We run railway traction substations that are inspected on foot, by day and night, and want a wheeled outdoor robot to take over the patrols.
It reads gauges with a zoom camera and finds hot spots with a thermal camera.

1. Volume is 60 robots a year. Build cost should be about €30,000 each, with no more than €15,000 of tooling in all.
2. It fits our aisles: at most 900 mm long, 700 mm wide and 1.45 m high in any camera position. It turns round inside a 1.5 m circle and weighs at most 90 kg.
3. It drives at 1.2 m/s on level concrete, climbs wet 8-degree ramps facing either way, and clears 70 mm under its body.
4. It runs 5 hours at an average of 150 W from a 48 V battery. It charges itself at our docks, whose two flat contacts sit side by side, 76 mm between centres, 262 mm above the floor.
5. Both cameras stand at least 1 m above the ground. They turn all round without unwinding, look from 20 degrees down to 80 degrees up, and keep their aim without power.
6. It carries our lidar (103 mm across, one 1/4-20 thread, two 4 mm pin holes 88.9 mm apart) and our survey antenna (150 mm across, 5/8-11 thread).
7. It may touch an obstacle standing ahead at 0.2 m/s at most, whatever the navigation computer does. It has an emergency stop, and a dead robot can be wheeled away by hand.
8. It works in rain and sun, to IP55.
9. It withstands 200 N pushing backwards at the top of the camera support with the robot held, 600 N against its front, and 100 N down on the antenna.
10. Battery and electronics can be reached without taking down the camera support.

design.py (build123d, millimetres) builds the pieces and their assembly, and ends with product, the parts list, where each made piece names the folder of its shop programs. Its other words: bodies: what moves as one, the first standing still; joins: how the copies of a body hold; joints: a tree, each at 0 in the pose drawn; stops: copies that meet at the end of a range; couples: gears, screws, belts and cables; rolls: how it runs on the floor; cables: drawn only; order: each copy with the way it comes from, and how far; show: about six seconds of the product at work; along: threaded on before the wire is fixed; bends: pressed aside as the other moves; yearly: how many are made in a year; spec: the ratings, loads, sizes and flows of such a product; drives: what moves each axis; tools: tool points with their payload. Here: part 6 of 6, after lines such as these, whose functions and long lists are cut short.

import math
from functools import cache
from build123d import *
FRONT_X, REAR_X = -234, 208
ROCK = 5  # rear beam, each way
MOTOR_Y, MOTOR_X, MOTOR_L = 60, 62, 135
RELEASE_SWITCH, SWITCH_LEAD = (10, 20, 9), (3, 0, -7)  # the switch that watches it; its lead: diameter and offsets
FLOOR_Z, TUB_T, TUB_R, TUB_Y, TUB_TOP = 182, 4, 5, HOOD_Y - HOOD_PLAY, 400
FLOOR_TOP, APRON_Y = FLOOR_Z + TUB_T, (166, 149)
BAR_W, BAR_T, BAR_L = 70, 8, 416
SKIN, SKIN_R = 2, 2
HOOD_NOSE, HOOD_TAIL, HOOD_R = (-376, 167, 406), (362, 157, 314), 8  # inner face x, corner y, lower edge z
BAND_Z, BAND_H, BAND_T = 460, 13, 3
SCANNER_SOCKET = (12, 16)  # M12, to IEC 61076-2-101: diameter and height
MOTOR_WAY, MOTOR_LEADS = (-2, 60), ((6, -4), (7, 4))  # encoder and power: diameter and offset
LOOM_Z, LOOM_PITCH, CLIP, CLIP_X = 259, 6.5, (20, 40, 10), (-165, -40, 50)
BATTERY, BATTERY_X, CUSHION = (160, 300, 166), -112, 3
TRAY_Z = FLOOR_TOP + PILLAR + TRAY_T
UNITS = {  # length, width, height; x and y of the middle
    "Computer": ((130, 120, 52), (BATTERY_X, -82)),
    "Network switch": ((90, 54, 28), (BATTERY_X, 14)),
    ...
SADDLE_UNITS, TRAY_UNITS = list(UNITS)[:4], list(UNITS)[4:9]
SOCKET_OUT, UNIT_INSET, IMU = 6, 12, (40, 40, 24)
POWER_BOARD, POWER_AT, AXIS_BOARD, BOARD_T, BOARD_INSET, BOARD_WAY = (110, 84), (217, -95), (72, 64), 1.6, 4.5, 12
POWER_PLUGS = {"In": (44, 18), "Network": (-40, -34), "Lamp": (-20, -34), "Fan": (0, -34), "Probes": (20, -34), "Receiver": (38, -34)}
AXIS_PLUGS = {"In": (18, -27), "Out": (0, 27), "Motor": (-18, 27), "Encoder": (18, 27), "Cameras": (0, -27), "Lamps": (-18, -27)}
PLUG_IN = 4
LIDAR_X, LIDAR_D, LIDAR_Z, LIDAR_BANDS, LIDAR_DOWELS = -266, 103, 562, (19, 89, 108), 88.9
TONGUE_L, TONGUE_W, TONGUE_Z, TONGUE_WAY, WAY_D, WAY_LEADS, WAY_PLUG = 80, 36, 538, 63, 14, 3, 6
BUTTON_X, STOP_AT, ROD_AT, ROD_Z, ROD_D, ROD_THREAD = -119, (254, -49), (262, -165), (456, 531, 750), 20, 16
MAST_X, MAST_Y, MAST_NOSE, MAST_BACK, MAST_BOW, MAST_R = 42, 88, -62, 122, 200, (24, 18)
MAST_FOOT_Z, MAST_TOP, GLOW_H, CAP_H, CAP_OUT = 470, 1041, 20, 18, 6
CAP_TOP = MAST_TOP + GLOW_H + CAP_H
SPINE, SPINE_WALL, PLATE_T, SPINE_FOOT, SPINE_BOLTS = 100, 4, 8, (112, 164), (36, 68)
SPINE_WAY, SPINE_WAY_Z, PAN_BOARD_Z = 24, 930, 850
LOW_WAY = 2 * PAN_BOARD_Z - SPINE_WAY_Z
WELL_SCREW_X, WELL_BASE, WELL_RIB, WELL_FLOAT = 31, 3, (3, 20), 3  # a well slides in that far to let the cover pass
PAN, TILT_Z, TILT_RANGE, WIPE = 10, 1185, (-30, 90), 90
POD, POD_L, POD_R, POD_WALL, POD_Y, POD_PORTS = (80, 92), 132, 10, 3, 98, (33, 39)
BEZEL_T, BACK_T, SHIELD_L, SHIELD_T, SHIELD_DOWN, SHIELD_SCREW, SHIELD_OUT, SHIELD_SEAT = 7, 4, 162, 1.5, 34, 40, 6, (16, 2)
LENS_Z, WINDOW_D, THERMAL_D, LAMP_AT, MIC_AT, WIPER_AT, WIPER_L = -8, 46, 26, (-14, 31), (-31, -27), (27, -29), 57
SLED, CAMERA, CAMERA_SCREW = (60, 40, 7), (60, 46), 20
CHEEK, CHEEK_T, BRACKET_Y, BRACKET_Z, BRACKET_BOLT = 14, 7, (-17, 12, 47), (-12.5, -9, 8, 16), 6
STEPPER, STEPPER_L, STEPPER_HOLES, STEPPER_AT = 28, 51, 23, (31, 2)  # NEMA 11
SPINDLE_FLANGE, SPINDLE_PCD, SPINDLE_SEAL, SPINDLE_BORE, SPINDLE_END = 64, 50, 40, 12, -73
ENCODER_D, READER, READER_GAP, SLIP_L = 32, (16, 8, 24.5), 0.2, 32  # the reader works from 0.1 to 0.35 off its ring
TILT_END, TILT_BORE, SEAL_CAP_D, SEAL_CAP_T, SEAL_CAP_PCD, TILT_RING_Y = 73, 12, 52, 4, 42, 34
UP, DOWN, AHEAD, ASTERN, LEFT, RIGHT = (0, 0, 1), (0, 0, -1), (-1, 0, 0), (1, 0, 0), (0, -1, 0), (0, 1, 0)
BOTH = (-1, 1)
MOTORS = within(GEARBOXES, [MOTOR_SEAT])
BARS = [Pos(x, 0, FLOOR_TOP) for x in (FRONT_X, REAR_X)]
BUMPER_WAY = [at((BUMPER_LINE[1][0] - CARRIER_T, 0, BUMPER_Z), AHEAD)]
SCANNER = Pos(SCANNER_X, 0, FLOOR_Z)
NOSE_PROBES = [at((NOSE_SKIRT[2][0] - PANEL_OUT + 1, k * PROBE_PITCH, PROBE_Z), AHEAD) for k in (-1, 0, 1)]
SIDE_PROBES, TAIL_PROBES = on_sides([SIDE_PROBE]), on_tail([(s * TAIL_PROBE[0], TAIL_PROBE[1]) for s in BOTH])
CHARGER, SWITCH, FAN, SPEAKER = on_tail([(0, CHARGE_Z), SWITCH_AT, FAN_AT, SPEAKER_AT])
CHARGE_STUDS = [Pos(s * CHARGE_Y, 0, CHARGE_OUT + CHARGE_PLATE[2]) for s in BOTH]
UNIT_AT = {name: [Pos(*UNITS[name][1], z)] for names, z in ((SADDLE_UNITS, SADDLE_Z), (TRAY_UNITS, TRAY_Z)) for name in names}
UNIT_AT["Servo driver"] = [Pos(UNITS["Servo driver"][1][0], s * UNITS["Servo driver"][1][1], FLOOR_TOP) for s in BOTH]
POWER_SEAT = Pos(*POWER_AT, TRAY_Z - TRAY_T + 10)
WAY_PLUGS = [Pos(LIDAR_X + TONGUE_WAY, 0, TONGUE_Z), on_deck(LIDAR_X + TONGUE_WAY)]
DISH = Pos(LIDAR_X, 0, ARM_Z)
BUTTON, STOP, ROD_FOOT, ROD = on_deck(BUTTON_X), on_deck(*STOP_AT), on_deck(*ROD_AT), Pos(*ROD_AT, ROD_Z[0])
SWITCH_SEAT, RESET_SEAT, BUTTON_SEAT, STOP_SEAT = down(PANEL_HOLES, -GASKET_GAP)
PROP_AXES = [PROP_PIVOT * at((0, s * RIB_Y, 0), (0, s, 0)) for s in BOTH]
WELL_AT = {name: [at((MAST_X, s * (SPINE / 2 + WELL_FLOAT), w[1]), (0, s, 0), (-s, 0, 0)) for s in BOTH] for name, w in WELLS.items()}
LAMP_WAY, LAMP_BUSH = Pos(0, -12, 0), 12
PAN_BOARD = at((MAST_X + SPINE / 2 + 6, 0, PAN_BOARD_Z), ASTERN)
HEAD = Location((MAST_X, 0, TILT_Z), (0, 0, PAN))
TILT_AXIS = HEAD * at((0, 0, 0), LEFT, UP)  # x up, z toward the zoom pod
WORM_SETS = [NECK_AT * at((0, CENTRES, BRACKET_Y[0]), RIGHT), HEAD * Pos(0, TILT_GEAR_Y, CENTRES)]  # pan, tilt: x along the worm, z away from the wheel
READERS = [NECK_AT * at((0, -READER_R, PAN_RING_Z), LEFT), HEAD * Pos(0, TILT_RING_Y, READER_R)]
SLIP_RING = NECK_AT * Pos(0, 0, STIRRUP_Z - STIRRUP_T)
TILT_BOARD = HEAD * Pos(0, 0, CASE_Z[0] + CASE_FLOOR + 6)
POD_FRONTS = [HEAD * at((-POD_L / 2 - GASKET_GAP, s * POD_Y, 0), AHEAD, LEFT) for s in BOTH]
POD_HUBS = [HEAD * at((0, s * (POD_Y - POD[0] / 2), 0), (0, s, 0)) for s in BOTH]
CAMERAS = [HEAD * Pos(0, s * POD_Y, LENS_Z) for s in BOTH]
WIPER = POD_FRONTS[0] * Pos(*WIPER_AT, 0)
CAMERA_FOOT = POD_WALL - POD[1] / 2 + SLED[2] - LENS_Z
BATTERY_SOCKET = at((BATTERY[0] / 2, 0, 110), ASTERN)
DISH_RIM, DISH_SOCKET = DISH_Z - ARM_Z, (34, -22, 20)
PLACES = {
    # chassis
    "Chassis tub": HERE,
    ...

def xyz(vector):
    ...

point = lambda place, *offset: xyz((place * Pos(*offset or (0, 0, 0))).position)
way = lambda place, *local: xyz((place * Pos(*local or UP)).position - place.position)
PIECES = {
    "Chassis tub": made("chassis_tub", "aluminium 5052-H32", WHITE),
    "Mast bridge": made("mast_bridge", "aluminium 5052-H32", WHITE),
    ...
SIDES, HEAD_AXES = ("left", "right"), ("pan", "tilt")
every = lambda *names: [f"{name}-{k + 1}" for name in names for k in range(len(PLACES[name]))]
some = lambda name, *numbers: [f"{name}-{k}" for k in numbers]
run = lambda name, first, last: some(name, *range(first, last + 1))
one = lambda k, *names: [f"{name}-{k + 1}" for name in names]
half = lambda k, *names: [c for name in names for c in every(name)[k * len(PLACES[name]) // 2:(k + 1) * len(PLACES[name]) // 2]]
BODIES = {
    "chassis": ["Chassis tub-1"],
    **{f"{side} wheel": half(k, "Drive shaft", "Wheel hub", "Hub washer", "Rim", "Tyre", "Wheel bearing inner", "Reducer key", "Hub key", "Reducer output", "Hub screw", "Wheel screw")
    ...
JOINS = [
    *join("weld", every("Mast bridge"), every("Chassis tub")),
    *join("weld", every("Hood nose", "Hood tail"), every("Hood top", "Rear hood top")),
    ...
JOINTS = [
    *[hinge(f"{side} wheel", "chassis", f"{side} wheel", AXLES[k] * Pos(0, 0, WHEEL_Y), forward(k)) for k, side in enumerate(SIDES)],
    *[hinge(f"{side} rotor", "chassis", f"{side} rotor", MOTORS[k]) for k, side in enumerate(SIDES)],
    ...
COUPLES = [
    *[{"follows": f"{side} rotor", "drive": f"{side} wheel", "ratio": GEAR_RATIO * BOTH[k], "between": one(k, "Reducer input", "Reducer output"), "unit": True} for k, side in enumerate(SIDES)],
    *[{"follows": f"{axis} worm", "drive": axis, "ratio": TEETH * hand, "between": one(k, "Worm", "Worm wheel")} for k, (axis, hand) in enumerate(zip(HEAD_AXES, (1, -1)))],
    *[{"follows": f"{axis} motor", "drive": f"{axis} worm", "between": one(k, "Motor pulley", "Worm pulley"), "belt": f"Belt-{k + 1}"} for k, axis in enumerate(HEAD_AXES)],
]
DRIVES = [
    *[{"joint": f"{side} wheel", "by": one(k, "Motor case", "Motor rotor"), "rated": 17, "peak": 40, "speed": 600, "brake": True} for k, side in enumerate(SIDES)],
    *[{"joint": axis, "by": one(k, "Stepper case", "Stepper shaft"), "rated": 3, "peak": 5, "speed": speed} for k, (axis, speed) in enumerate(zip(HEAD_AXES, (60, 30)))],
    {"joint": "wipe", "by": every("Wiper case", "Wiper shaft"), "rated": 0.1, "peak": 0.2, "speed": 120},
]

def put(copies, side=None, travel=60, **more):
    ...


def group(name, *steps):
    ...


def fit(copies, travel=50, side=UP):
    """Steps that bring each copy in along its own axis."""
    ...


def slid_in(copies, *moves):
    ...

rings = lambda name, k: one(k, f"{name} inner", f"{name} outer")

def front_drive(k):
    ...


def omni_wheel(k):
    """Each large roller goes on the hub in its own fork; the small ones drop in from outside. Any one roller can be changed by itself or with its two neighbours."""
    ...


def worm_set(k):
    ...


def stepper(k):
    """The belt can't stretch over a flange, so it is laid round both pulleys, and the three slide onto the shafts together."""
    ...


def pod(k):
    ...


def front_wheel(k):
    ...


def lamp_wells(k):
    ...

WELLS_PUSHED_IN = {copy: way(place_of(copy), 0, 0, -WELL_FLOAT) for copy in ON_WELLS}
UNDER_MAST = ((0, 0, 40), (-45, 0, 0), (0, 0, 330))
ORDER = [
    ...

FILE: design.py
    put(every("Nose filler", "Tail filler"), UP, 230), *fit(every("Tray pillar"), 20),
    put(every("Cross bar"), UP, 230), *fit(every("Buffer"), 20),
    *front_drive(0), *front_drive(1),
    group("rear axle", put(every("Rear beam")), *fit(every("Pivot bush", "Stub axle")), *fit(every("Stub pin")),
          put(["Pivot block-1"], AHEAD), put(["Pivot block-2"], ASTERN), put(every("Pivot pin"), AHEAD, 80), put(every("Pivot circlip"), ASTERN, 15)),
    put(["@rear axle"], DOWN, 120), *fit(run("Housing screw", 9, 12)),
    slid_in(every("Servo driver"), (0, 0, 30), (100, 0, 0), (0, 0, 200)), put(every("Inertial unit"), UP, 220), *fit(every("Driver screw"), 20),
    group("scanner", put(every("Safety scanner")), *fit(every("Floor ring"), 20)), put(["@scanner"], DOWN, 110), *fit(every("Floor screw"), 20),
    put(every("Belly cover"), DOWN, 110), *fit(every("Belly screw"), 20), put(every("Lift pad"), DOWN), *fit(every("Pad screw")),
    put(every("Spine foot"), UP), put(every("Spine"), UP), put(every("Spine head"), UP), *fit(half(0, "Spine washer"), 20), *fit(every("Spine screw")),
    *[slid_in(copies, (0, 0, -60), (180, 0, 0), (0, 0, 100)) for copies in (half(1, "Spine washer"), every("Spine nut"))], *fit(every("Spine grommet"), 20),
    *lamp_wells(0), *lamp_wells(1), *fit(every("Well screw"), 20),
    group("probe panel", put(every("Probe panel")), *fit(run("Panel insert", 1, 4), 20)),
    group("nose", put(every("Nose skirt")), *fit(half(0, "Skirt nut") + every("Corner nut"), 12), put(["@probe panel"], AHEAD), *fit(run("Panel screw", 1, 4) + every("Corner screw"), 20),
          *fit(every("Nose probe")), *fit(run("Probe nut", 1, 3), 20)),
    put(["@nose"], AHEAD, 80), *fit(run("Skirt screw", 1, 4), 20), put(every("Nose seal"), UP), *fit(half(0, "Side probe")), *fit(run("Probe nut", 4, 5) + every("Bumper grommet"), 25),
    put(every("Bumper block"), AHEAD), put(every("Bumper carrier"), AHEAD), *fit(every("Bumper washer"), 20), *fit(every("Bumper screw")), put(every("Contact edge"), AHEAD),
    group("charger", put(every("Charging block")), *fit(run("Panel insert", 5, 6), 20), *fit(every("Charging plate"), 20), *fit(every("Charging screw")),
          *[step for name in ("Charging sleeve", "Charging washer", "Charging lug", "Lug washer", "Charging nut") for step in fit(every(name), 35)]),
    group("tail", put(every("Tail skirt")), *fit(half(1, "Skirt nut"), 12), put(["@charger"], ASTERN), *fit(run("Panel screw", 5, 6), 20), *fit(half(1, "Side probe")), *fit(half(0, "Panel gasket"), 10),
          put(every("Main switch", "Switch knob"), ASTERN),
          *fit(every("Reset button")), *fit(half(0, "Panel nut") + run("Probe nut", 6, 7)), put(every("Fan", "Speaker"), AHEAD),
          *fit(every("Fan screw")), *fit(every("Fan nut"), 20), put(every("Tail seal"), ASTERN), put(every("Fan filter"), ASTERN)),
    put(["@tail"], ASTERN, 80), *fit(run("Skirt screw", 5, 10), 20),
    group("hood", put(every("Hood top")), put(every("Rear hood top"), ASTERN), *fit(every("Hood nut"), 12), put(["Hood side-1"], LEFT), put(["Hood side-2"], RIGHT), put(every("Hood nose"), AHEAD), put(every("Hood tail"), ASTERN),
          put(every("Nose band"), AHEAD), put(every("Nose lamp"), ASTERN, 15), *fit(every("Vent duct"), 12), *fit(every("Vent filter"), 20), put(["Rim seal-1"], RIGHT, 20), put(["Rim seal-2"], LEFT, 20)),
    *fit(every("Hood washer"), 10), put(["@hood"], UP, 850), *fit(every("Hood screw"), 20), put(every("Deck gasket"), UP, 650), put(every("Mast cover"), UP, 600, aside=WELLS_PUSHED_IN),
    *fit(every("Cover screw"), 20),  # they draw the wells out, and their seals square onto the cover
    slid_in(every("Battery"), *UNDER_MAST),
    group("saddle", put(every("Battery saddle")), put(every("Battery cushion"), DOWN, 180), put(every(*SADDLE_UNITS), UP), *fit(run("Unit screw", 1, 8), 20)),
    slid_in(["@saddle"], *UNDER_MAST), *fit(half(0, "Tray screw"), 20),
    group("tray", put(every("Power tray")), *fit(every("Tray standoff"), 20, DOWN), put(every("Power board", *TRAY_UNITS), UP), *fit(run("Board screw", 1, 4) + run("Unit screw", 9, 18), 20)),
    put(["@tray"], UP, 300), *fit(half(1, "Tray screw"), 20),
    group("lidar", put(every("Lidar pedestal")), *fit(every("Lidar dowel", "Diamond pin") + ["Cable plug-1"], 20), put(every("Lidar base", "Lidar window", "Lidar top"), UP), *fit(every("Lidar screw"), 70),
          put(every("Antenna post"), ASTERN), *fit(every("Post screw"))),
    group("dish", put(every("Antenna arm")), put(every("Dish base", "Dish rim", "Dish dome"), UP), *fit(every("Dish screw"))),
    group("rod", put(every("Antenna boss")), *fit(run("Panel insert", 7, 8), 20), *fit(every("Rod nut")), put(every("Rod base", "Rod tube"), UP)),
    group("deck", put(every("Deck")), put(every("Deck rib"), DOWN), *fit(every("Cross rib"), 40, DOWN), *fit(some("Prop washer", 1, 3), 15),
          *[put([prop], way(axis), 15) for prop, axis in zip(every("Deck prop"), PROP_AXES)], *fit(some("Prop washer", 2, 4), 15), *fit(every("Prop screw"), 20), *fit(every("Prop nut"), 15),
          *fit(half(1, "Panel gasket"), 10), *fit(every("Power button") + ["Cable plug-2"]), put(every("Stop body", "Stop head"), way(STOP)), *fit(half(1, "Panel nut")),
          put(["@rod"], UP), *fit(run("Panel screw", 7, 8), 20), put(["@lidar"], UP), *fit(every("Pedestal screw"), 20), put(["@dish"], ASTERN, 20), *fit(every("Arm screw"), 20)),
    *fit(every("Deck spacer"), 20), put(["@deck"], UP, 680), *fit(every("Deck screw"), 20), put(every("Mast trim"), in_place="wound"),
    *fit(half(0, "Board standoff") + every("Door pillar")), *fit(["Axis board-1"]), *fit(run("Board screw", 5, 8)),
    group("door", put(every("Mast door")), put(every("Door gasket"), AHEAD, 20)), put(["@door"], ASTERN), *fit(every("Door screw"), 20),
    group("cap", put(every("Mast cap")), put(every("Mast band"), DOWN), put(every("Mast lamp", "Band seal"), DOWN)),
    put(every("Cap sleeve"), UP), put(["@cap"], UP), *fit(every("Cap screw")), put(every("Neck ring"), UP, 20),
    *worm_set(0), *worm_set(1),
    group("stirrup", put(every("Stirrup")), put(["Encoder reader-1"], RIGHT, 40), *fit(every("Reader screw"), 20)),
    group("lid", put(every("Head lid")), put(every("Lid ring"), DOWN, 20), put(every("Reader shim"), DOWN, 20), put(["@tilt drive", "Encoder reader-2"], DOWN), *fit(every("Tilt bracket screw") + run("Lid screw", 5, 6), 20), *stepper(1)),
    *[group(f"seal cap {k + 1}", put(one(k, "Seal cap")), *fit(one(k, "Tilt seal"), 20)) for k in range(2)],
    group("wiper", put(every("Wiper arm")), *fit(every("Wiper blade"), 20, DOWN)),
    group("zoom bezel", put(every("Zoom bezel")), *fit(every("Zoom window", "Head lamp", "Microphone"), 30), put(every("Wiper case", "Wiper shaft"), way(WIPER, *DOWN), 30),
          *fit(every("Wiper seal"), 20), put(["@wiper"], way(WIPER), 20), *fit(every("Wiper screw"), 10)),
    group("thermal bezel", put(every("Thermal bezel")), *fit(every("Thermal window"), 20)),
    group("head", put(every("Neck")), put(every("Pan seal"), UP, 20), put(every("Pan spindle"), UP, 130), put(rings("Pan bearing", 1), DOWN, 120), put(every("Pan spacer"), DOWN, 110),
          put(rings("Pan bearing", 0), DOWN, 90), put(every("Pan circlip"), DOWN, 90), put(every("Pan retainer"), DOWN, 90), *fit(every("Retainer screw"), 20),
          put(["Worm wheel-1"], DOWN, 80), *fit(["Gear screw-1"], 20), put(["Encoder ring-1"], DOWN, 20), put(every("Slip ring bush"), DOWN, 20),
          put(["@pan drive"], RIGHT, 40), *fit(every("Pan bracket screw")), *stepper(0), put(["@stirrup"], DOWN, 30), *fit(every("Stirrup screw"), 20),
          put(every("Slip ring case", "Slip ring rotor"), DOWN, 30), *fit(run("Keeper screw", 5, 6), 20),
          put(every("Spindle ring"), UP, 20), put(every("Head case"), UP), *fit(every("Spindle screw"), 100), *fit(every("Vent plug"), 20), *fit(half(1, "Board standoff"), 100), put(["Axis board-2"], UP, 100),
          *fit(run("Board screw", 9, 12), 100), *fit(every("Stop dowel"), 30, DOWN),
          group("tilt wheel", put(["Worm wheel-2"]), *fit(every("Stop pin"), 20)),
          slid_in(["@tilt wheel"], way(HEAD, 0, 20, 0), (0, 0, 80)), put(["Encoder ring-2"], UP, 80), put(every("Tilt shaft"), way(TILT_AXIS), 150), *fit(["Gear screw-2"]),
          *[step for k in range(2) for step in (put(rings("Tilt bearing", k), way(POD_HUBS[k]), 40), *fit(one(k, "Cap ring"), 40), put([f"@seal cap {k + 1}"], way(POD_HUBS[k]), 40))], *fit(every("Seal cap screw"), 20),
          put(["@lid"], UP), *fit(run("Lid screw", 1, 4), 20), *pod(0), *pod(1)),
    put(["@head"], UP, 130), *fit(every("Neck screw"), 14),
    *front_wheel(0), *front_wheel(1), *omni_wheel(0), *omni_wheel(1),
]

# ---------------------------------------------------------------- cables
# Each lead is one sheathed cable that holds all its cores, return included; only the wiper's servo has three loose wires.
# Rails
#   48 V, 30 A:  Battery (own fuse) > Main switch > Fuse block: 20 A > Contactor > both Servo drivers (5 A, 11 A peak each from the rail),
#                5 A > Converter, 5 A > Power board. The Charging plates feed the pack's charge port, and are dead off the dock.
#   24 V, 6 A:   Converter > Computer, Edge relay and Safety relay > Contactor coil, > Safety scanner (0.25 A, unswitched), and > pan Axis board (2.2 A at most on a 3 A plug).
#                That board has two 2 A fuses in holders, side by side on its input: one for its own stepper and the mast's lamps (1.1 A),
#                one > Slip ring > tilt Axis board, with its stepper and the cameras (1.1 A).
#   12 V, 3.3 A: Power board > Network switch (which feeds Radio and Lidar over their leads), Satellite receiver, probes and Inertial unit, Fan, Nose lamp.
#   12 V, 2 A and 5 V, 0.5 A on each Axis board: mast lamps, or both cameras; controller and encoder.
# Drivers and inputs
#   Wheel motors: phases and brake (7 mm lead) and encoder (6 mm lead) on their Servo driver; CAN joins Computer, drivers and Battery.
#   Pan and tilt: stepper (0.7 A) and Encoder reader on their Axis board; RS-485 from the Computer.
#     Its plugs differ by pin-out: JST XH 4 for In and Out, XH 6 for the motor, XH 5 for the lamps, PH 5 for the encoder, PH 4 (2 A a pin) for the cameras.
#   Safety relay: its five inputs are the stop button's two NC contacts, the Edge relay's, which reads the Contact edge's 8k2, each Release switch (3 mm lead),
#     and the Safety scanner's two OSSD outputs (6 mm lead, with its supply).
#     Its four safe outputs go to both drivers in one lead: safe stop 1, safe torque off, safe direction and safely limited speed.
#     The stop button or a turned Brake lever starts the drivers' ramp. After 1 s the relay opens their safe torque off and the Contactor, whose mirror contact it
#     checks, and the spring brakes close. Only the Reset button clears this, and only with both levers shut, so the robot can't drive with a brake released.
#     The stop button also cuts the mast's 24 V at once, and so pan, tilt and wiper.
#     The scanner's field is 1 m wide, reaches 1.2 m ahead of the edge, and is never muted. Safely limited speed, 0.15 m/s, is the drivers' state without a signal:
#     the relay lifts it, for travel ahead alone, only while both OSSD outputs are on, so an obstacle, a soiled window, a fault or a cut lead all bring it back, whatever the Computer asks.
#     Each driver ramps down by itself, checks that on its encoder, and cuts its torque and closes its brake if its wheel lags the ramp or then passes 0.17 m/s.
#     The edge is never muted. A touch starts the same ramp; then, while the edge is pressed and for 3 s after, the relay holds both drivers in safe direction astern
#     and at 0.1 m/s, so that the robot can back away. Each driver checks that on its encoder, and cuts its torque and closes its brake if its wheel goes 2 mm ahead.
#     The Computer only reads the relay's state.
#   Probes, Inertial unit: RS-485 on the Computer, which also takes Power button, Speaker and Satellite receiver (Dish by coax).
#   Cameras: Ethernet through the Slip ring to the Network switch; Head lamp, Microphone and wiper plug into the Zoom camera.
def cable(d, colour, *route):
    """A lead that runs straight from corner to corner and bends at 3.3 diameters; a name in the route changes the body that holds it."""
    body, stations = "chassis", []
    for item in route:
        if isinstance(item, str):
            body = item
        else:
            stations.append((body, Vector(*item)))
    ways = [(b - a).normalized() for (_, a), (_, b) in zip(stations, stations[1:])]
    through = [(*stations[0], ways[0])]
    for (body, corner), before, after in zip(stations[1:], ways, ways[1:]):
        reach = 3.3 * d * math.tan(math.radians(before.get_angle(after)) / 2)
        through += [(body, corner - before * reach, before), (body, corner + after * reach, after)] if reach > 0.1 else [(body, corner, after)]
    through.append((*stations[-1], ways[-1]))
    return {"d": d, "finish": f"{colour} rubber", "through": [[body, xyz(spot), xyz(heading)] for body, spot, heading in through]}


def socket(name, end, y, out, copy=0):
    """A socket in one end of a cased unit, and the corner that far in front of it."""
    length, _, height = UNITS[name][0]
    return [point(UNIT_AT[name][copy], end * (length / 2 + SOCKET_OUT + k * out), y, height / 2) for k in (0, 1)]


def plug(board, spot, out):
    """A plug on a board, and the corner that far above it."""
    return [point(board, *spot, BOARD_T + PLUG_IN + k * out) for k in (0, 1)]


def tail_of(place, length, out, x=0):
    """The back of a round part, and the corner that far behind it."""
    return [point(place, x, 0, -length - k * out) for k in (0, 1)]


def motor_lead(k, side):
    """Phases and brake, or the encoder: from the motor through the floor to its driver."""
    d, offset = MOTOR_LEADS[side > 0]
    x, y = MOTOR_WAY[0], BOTH[k] * MOTOR_WAY[1] + offset
    end = tail_of(MOTORS[k], MOTOR_L, x - FRONT_X - MOTOR_X - MOTOR_L, 9 * side)
    return cable(d, ("green", "orange")[side > 0], *end, (x, y, FLOOR_Z - 10), *socket("Servo driver", -1, offset, 33, k)[::-1])


def release_lead(k):
    """From a brake's release switch, through the motor's grommet, to the safety relay."""
    (d, _, offset), switch = SWITCH_LEAD, PLACES["Release switch"][k]
    start, x, y = point(switch, 0, -RELEASE_SWITCH[1] / 2, 0), MOTOR_WAY[0] + offset, BOTH[k] * MOTOR_WAY[1]
    end = on_top("Safety relay", -44, 5 * k - 6, 316)
    return cable(d, "yellow", start, (x, *start[1:]), (x, y, FLOOR_Z - 16), (x, y, 282), (100, end[1][1], 282), (140, *end[1][1:]), *end[::-1])


def probe_link(a, b, *between):
    return cable(4, "grey", *tail_of(a, 24, 20, 2), *between, *tail_of(b, 24, 20, -2)[::-1])


def to_pan_board(name, y, z):
    """From inside the spine, out through a hole in its back and onto a plug."""
    ends = plug(PAN_BOARD, AXIS_PLUGS[name], 11.5)
    return [(MAST_X + 28, y, z), (ends[1][0], y, z), *ends[::-1]]


def neck_loop(name, y, z):
    """The slack that lets a lead reach the raised head: it hangs down the spine and climbs to the pan board."""
    return [(MAST_X + 28, y, SPINE_WAY_Z - 110), *to_pan_board(name, y, z)]


def to_camera(k, x):
    """Into the slot of the tilt shaft, along its bore, down through its notch and round to the socket on the camera's back."""
    s = BOTH[k]
    notch, (low, aft) = s * (TILT_END - 2.5), (-18, 46) if x > 0 else (-22, 52)
    spots = [(x, 0, -11), (x, 0, 0), (x, notch, 0), (x, notch, low), (aft, notch, low), *[(u, s * (POD_Y - math.copysign(4, x)), LENS_Z) for u in (aft, CAMERA[0] / 2 + 4)]]
    return ["pods", *[point(HEAD, *spot) for spot in spots]]


def loom(side, row, start, end):
    """A run along one of the tub's walls, through its clips, whose rows are -1 to 3 from below."""
    return [(x, side * (TUB_Y - TUB_T - 5.25), LOOM_Z + (row - 1) * LOOM_PITCH) for x in (start, end)]


in_head = lambda *spots: [point(HEAD, *spot) for spot in spots]
in_zoom = lambda *spots: [point(CAMERAS[0], *spot) for spot in spots]
from_power = lambda name, out: plug(POWER_SEAT, POWER_PLUGS[name], out)
from_tilt_board = lambda name, out: plug(TILT_BOARD, AXIS_PLUGS[name], out)
lamp_back = lambda name, k, x, out: tail_of(WELL_AT[name][k] * LAMP_WAY, -WELL_BASE, WELL_FLOAT + out, x)
up_the_spindle = lambda x, y, z: ["head", *in_head((x, y, CAP_TOP + SPINDLE_END + 8 - TILT_Z), (x, y, z))]

through_deck = lambda s: [point(WAY_PLUGS[1], 0, s * WAY_LEADS, 4)]
service_loop = lambda k: in_head((-28 - 3 * k, 1.8 * BOTH[k], -30), (-28 - 3 * k, 21 + 3 * k, -28), (20 + 3 * k, 21 + 3 * k, -25), (20 + 3 * k, 0, -23), (-1.5, 0, -21))  # slack for the tilt
on_top = lambda name, x, y, z: [point(UNIT_AT[name][0], x, y, height) for height in (UNITS[name][0][2], z - TRAY_Z)]
TONGUE_X = LIDAR_X + TONGUE_WAY

CABLES = [
    # 48 V
    cable(8, "red", *tail_of(Pos(BATTERY_X, 0, FLOOR_TOP) * BATTERY_SOCKET, 6, -60, 24), (150, -115, 334), (252, -115, 334), *tail_of(SWITCH_SEAT, 38, 52, -5)[::-1]),
    cable(8, "red", *tail_of(SWITCH_SEAT, 38, 42, 5), (262, -105, 322), (308, 60, 314), *socket("Fuse block", 1, -9, 30)[::-1]),
    cable(8, "red", *socket("Fuse block", 1, 9, 30), (312, 122, 326), (116, 108, 330), *socket("Contactor", -1, -9, 34)[::-1]),
    cable(7, "red", *socket("Contactor", -1, 13, 150), *socket("Servo driver", -1, 36, 31, 1)[::-1]),
    cable(7, "red", *socket("Contactor", -1, 5, 55), (60, -96, 262), (0, -96, 262), *socket("Servo driver", -1, -36, 31)[::-1]),
    cable(5, "red", *on_top("Fuse block", -10, -12, 340), (268, -18, 340), *socket("Converter", 1, 0, 24)[::-1]),
    cable(5, "red", *on_top("Fuse block", -10, -2, 356), *from_power("In", 118)[::-1]),
    *[cable(5, colour, *tail_of(CHARGER * stud, 35, 19), (305, y, 352), (40, y, 340), *tail_of(Pos(BATTERY_X, 0, FLOOR_TOP) * BATTERY_SOCKET, 6, -40, y)[::-1])
      for colour, stud, y in zip(("black", "red"), CHARGE_STUDS, (-26, -14))],
    *[motor_lead(k, side) for k in range(2) for side in BOTH],
    # 24 V and the stop circuit
    cable(5, "blue", *socket("Converter", -1, -18, 28), (128, -36, 280), *loom(-1, 1, 90, -222), *socket("Computer", -1, -45, 39)[::-1]),
    cable(4, "blue", *socket("Converter", -1, 18, 16), *socket("Safety relay", -1, -13, 21)[::-1]),
    cable(4, "blue", *on_top("Safety relay", -25, 14, 322), *on_top("Contactor", 0, -10, 310)[::-1]),
    cable(5, "yellow", *tail_of(STOP_SEAT, 44, 22), (290, 118, 378), (136, 118, 378), (136, 39, 365), *socket("Safety relay", -1, 5, 25)[::-1]),
    cable(5, "yellow", *tail_of(BUMPER_WAY[0], 0, 110), *loom(1, 0, -250, 85), (108, 70, 280), *socket("Edge relay", -1, 0, 22)[::-1]),
    cable(4, "yellow", *socket("Edge relay", 1, 4, 14), *socket("Safety relay", 1, 13, 14)[::-1]),
    cable(6, "yellow", *tail_of(SCANNER, -SCANNER_SOCKET[1], -50), *loom(-1, -1, -250, 110), (140, -150, 320), *on_top("Safety relay", 0, 0, 335)[::-1]),
    *[release_lead(k) for k in range(2)],
    cable(4, "yellow", *tail_of(RESET_SEAT, 30, 30), (266, 134, 296), *on_top("Safety relay", 40, 14, 324)[::-1]),
    cable(4, "yellow", *socket("Safety relay", -1, 13, 34), *socket("Servo driver", 1, -13, 14, 1)[::-1]),
    cable(4, "yellow", *socket("Servo driver", 1, -36, 14, 1), *socket("Servo driver", 1, 36, 14)[::-1]),
    cable(4, "yellow", *on_top("Safety relay", -40, -12, 322), (120, -150, 290), *loom(-1, 0, 75, -232), *socket("Computer", -1, -36, 49)[::-1]),
    cable(4, "grey", *tail_of(BUTTON_SEAT, 30, 20), (BUTTON_X, -100, 445), (-300, -100, 432), (-300, -37, 420), (-212, -37, 420), *socket("Computer", -1, 45, 29)[::-1]),
    # CAN, Ethernet and aerials
    cable(5, "violet", *socket("Computer", -1, -27, 30), *loom(-1, 2, -213, 8), *socket("Servo driver", -1, -18, 23)[::-1]),
    cable(5, "violet", *socket("Servo driver", -1, 36, 22), *socket("Servo driver", -1, -36, 22, 1)[::-1]),
    cable(5, "violet", *socket("Servo driver", -1, -18, 20, 1), *tail_of(Pos(BATTERY_X, 0, FLOOR_TOP) * BATTERY_SOCKET, 6, -40, 6)[::-1]),
    cable(5, "grey", *socket("Computer", -1, 27, 20), *socket("Network switch", -1, -18, 40)[::-1]),
    cable(4, "grey", *socket("Network switch", -1, 18, 16), *socket("Radio", -1, -9, 16)[::-1]),
    cable(4, "grey", *socket("Computer", -1, 9, 52), *socket("Satellite receiver", -1, -9, 72)[::-1]),
    cable(4.6, "black", (TONGUE_X, WAY_LEADS, LIDAR_Z + 3), *through_deck(1), point(WAY_PLUGS[1], 0, WAY_LEADS, -42), (-305, 22, 455), (-305, 22, 285), (-268, 22, 285),
          *socket("Network switch", -1, 0, 105)[::-1]),
    cable(4.6, "black", *tail_of(DISH * Pos(*DISH_SOCKET), 0, 28), (LIDAR_X + 58, -32, 645), (LIDAR_X + 60, -26, 592), (TONGUE_X, -WAY_LEADS, 552), *through_deck(-1),
          point(WAY_PLUGS[1], 0, -WAY_LEADS, -62), (-286, -6, 435), (-286, 129, 430), (-286, 129, 318), (-242, 129, 318), *socket("Satellite receiver", -1, 9, 79)[::-1]),
    cable(5, "black", *tail_of(ROD, ROD_THREAD, 130), (215, -165, 310), (200, -120, 408), (-38, -120, 420), (-38, 79, 420), *socket("Radio", 1, 9, 23)[::-1]),
    # 12 V
    cable(4, "white", *from_power("Network", 115), (140, -100, 412), (-34, -100, 412), (-40, -4, 412), *socket("Network switch", 1, -18, 21)[::-1]),
    cable(3, "white", *from_power("Receiver", 150), (140, -109, 432), (-48, -109, 436), (-44, 129, 428), *socket("Satellite receiver", 1, 9, 17)[::-1]),
    cable(3, "white", *from_power("Fan", 105), *tail_of(FAN, SKIN + 25, 24)[::-1]),
    cable(4, "white", *from_power("Lamp", 56), *loom(-1, 3, 120, -240), (-330, -130, 400), (-345, -120, BAND_Z), (HOOD_NOSE[0] + 3, -120, BAND_Z)),
    cable(4, "grey", *from_power("Probes", 60), *tail_of(TAIL_PROBES[0], 24, 20, -2)[::-1]),
    probe_link(*TAIL_PROBES), probe_link(TAIL_PROBES[1], SIDE_PROBES[1], *loom(1, 1, 255, -235), (-262, 150, 324)),
    probe_link(SIDE_PROBES[1], NOSE_PROBES[2]), probe_link(NOSE_PROBES[2], NOSE_PROBES[1]), probe_link(NOSE_PROBES[1], NOSE_PROBES[0]), probe_link(NOSE_PROBES[0], SIDE_PROBES[0]),
    cable(4, "grey", *tail_of(SIDE_PROBES[0], 24, 60, 2), *tail_of(BARS[0] * Pos(0, -8, BAR_T), -IMU[2], -40)[::-1]),
    cable(4, "grey", *tail_of(BARS[0] * Pos(0, 8, BAR_T), -IMU[2], -60), *socket("Computer", -1, -5, 62)[::-1]),
    cable(3, "grey", *tail_of(SPEAKER, SKIN + 18, 24), *loom(1, 2, 240, -255), *socket("Computer", -1, -13, 72)[::-1]),
    # up the mast
    cable(3.4, "blue", *socket("Safety relay", -1, -5, 30), (MAST_X + 12, -10, 320), (MAST_X + 12, -10, 460), *to_pan_board("In", -5, LOW_WAY)),
    cable(3, "violet", *socket("Computer", 1, 27, 11), (-30, -55, 428), (-30, -185, 428), (-42, -185, 350), (0, -170, 322), (MAST_X, -14, 322), (MAST_X, -14, 460), *to_pan_board("In", 0, LOW_WAY + 5)),
    cable(5, "grey", *tail_of(SLIP_RING, SLIP_L, SLIP_RING.position.Z - SLIP_L - 345, -3), (190, 150, 350), *loom(1, 3, 190, -220), (-220, 170, 385), (-220, 60, 385), *socket("Network switch", -1, 5, 57)[::-1]),
    cable(3, "blue", *tail_of(SLIP_RING, SLIP_L, 148, 3), *neck_loop("Out", 0, SPINE_WAY_Z)),
    cable(3, "black", *[point(WORM_SETS[0], CHEEK - STEPPER_L + 6, STEPPER_AT[0] + STEPPER / 2 + k, STEPPER_AT[1]) for k in (0, 197)], *neck_loop("Motor", 6, SPINE_WAY_Z - 4)),
    cable(3, "grey", *[point(READERS[0], READER[0] / 2 + k, 0, -READER[2] / 2) for k in (0, 14)], (MAST_X + 10, -22, SPINE_WAY_Z - 110), *neck_loop("Encoder", -6, SPINE_WAY_Z + 4)),
    cable(2.4, "white", *plug(PAN_BOARD, AXIS_PLUGS["Cameras"], 11), (MAST_X + SPINE / 2 + 12, 0, MAST_TOP - 60), (MAST_X + SPINE / 2 + 12, 0, MAST_TOP + 12), (MAST_BACK - 10, 0, MAST_TOP + 12)),
    cable(3.4, "white", *lamp_back("Lower", 1, 1.9, 24), *to_pan_board("Lamps", 6, LOW_WAY - 3)),
    cable(3.4, "white", *lamp_back("Lower", 1, -1.9, 20), (MAST_X - 24, 0, 590), *lamp_back("Lower", 0, 1.9, 20)[::-1]),
    cable(3.4, "white", *lamp_back("Lower", 0, -1.9, 20), (MAST_X - 30, -36, 900), *lamp_back("Upper", 1, 1.9, 19)[::-1]),
    cable(3.4, "white", *lamp_back("Upper", 1, -1.9, 19), (MAST_X - 10, 33, 955), (MAST_X - 30, -20, 955), *lamp_back("Upper", 0, 0, 16)[::-1]),
    # in the head
    cable(3, "blue", *up_the_spindle(2.4, 0, -24), *from_tilt_board("In", 13)[::-1]),
    cable(3, "black", "head", *[point(WORM_SETS[1], CHEEK - STEPPER_L + 6, STEPPER_AT[0], STEPPER_AT[1] - STEPPER / 2 - k) for k in (0, 13)],
          *in_head((-38, -28, 0), (-38, -28, -20), (-38, 27, -20)), *from_tilt_board("Motor", 17.4)[::-1]),
    cable(2.4, "grey", "head", *[point(READERS[1], READER[0] / 2 + k, 0, 5 - READER[2]) for k in (0, 20)],
          *in_head((30, 33, 4), (38, -26, 4), (38, -26, -13), (38, 27, -13)), *from_tilt_board("Encoder", 24.4)[::-1]),
    *[cable(2.6, "grey", *up_the_spindle(-1.5, 1.8 * BOTH[k], -31), *service_loop(k), *to_camera(k, -1.5)) for k in range(2)],
    *[cable(2, "white", "head", *from_tilt_board("Cameras", 9), *in_head((32 + 2.4 * k, -24, -28), (32 + 2.4 * k, -4, -24), (1.5, 0, -19)), *to_camera(k, 1.5)) for k in range(2)],
    cable(2, "white", "pods", *tail_of(POD_FRONTS[0] * Pos(*LAMP_AT, BEZEL_T), 16, 40), *in_zoom((-13, -LAMP_AT[0], -CAMERA_FOOT))),
    cable(2, "grey", "pods", *tail_of(POD_FRONTS[0] * Pos(*MIC_AT, BEZEL_T), 7, 9), *in_zoom((-38, 18, -21), (-CAMERA[0] / 2, 18, -21))),
    *[cable(1.2, colour, "pods", *tail_of(WIPER * Pos(0, y, 0), 28, 40, 3.5), *in_zoom((6, -CAMERA[1] / 2, WIPER_AT[1] - LENS_Z + y))) for colour, y in (("red", -1.3), ("black", 0), ("yellow", 1.3))],
]

product = {
    "name": "Substation inspection robot",
    "yearly": 60,
    "pieces": PIECES,
    "bodies": BODIES,
    "joins": JOINS,
    "joints": JOINTS,
    "couples": COUPLES,
    "drives": DRIVES,
    "bends": [[buffer, "Rear beam-1"] for buffer in every("Buffer")] + [["Wiper blade-1", face] for face in every("Zoom bezel", "Zoom window")],
    "stops": [{"joint": "rock", "at": s * ROCK, "between": ["Rear beam-1", buffer]} for s, buffer in zip(BOTH, every("Buffer"))],
    "tools": [{"on": "Zoom window-1", "at": point(PLACES["Zoom window"][0]), "payload_kg": 0}],
    "rolls": {"along": list(AHEAD), "driven_by": "left wheel",  # both front wheels drive, and steer by their difference
              "wheels": [[f"{side} wheel", f"Tyre-{k + 1}"] for k, side in enumerate(SIDES)] + [[f"{side} omni", *half(k, "Large tread", "Small tread")] for k, side in enumerate(SIDES)]},
    "cables": CABLES,
    "order": ORDER,
    "show": [
        {"move": {"left wheel": 220, "right wheel": 220}, "seconds": 1.5},
        {"move": {"pan": 70, "tilt": 55}, "seconds": 1.2},
        {"move": {"wipe": WIPE}, "seconds": 0.4},
        {"move": {"wipe": 0}, "seconds": 0.4},
        {"move": {"pan": -110, "tilt": -20}, "seconds": 1.8},
        {"move": {"pan": 0, "tilt": 0, "left wheel": 0, "right wheel": 0}, "seconds": 4},
    ],
    "spec": {"grams": 70000, "volts": 48, "watts": 150, "run_hours": 5, "ip": 55,
             "loads": [{"on": "Mast cap-1", "newtons": 200, "way": list(ASTERN)}, {"on": "Bumper carrier-1", "newtons": 600, "way": list(ASTERN)},
                       {"on": "Dish base-1", "newtons": 100, "way": list(DOWN)}]},
}
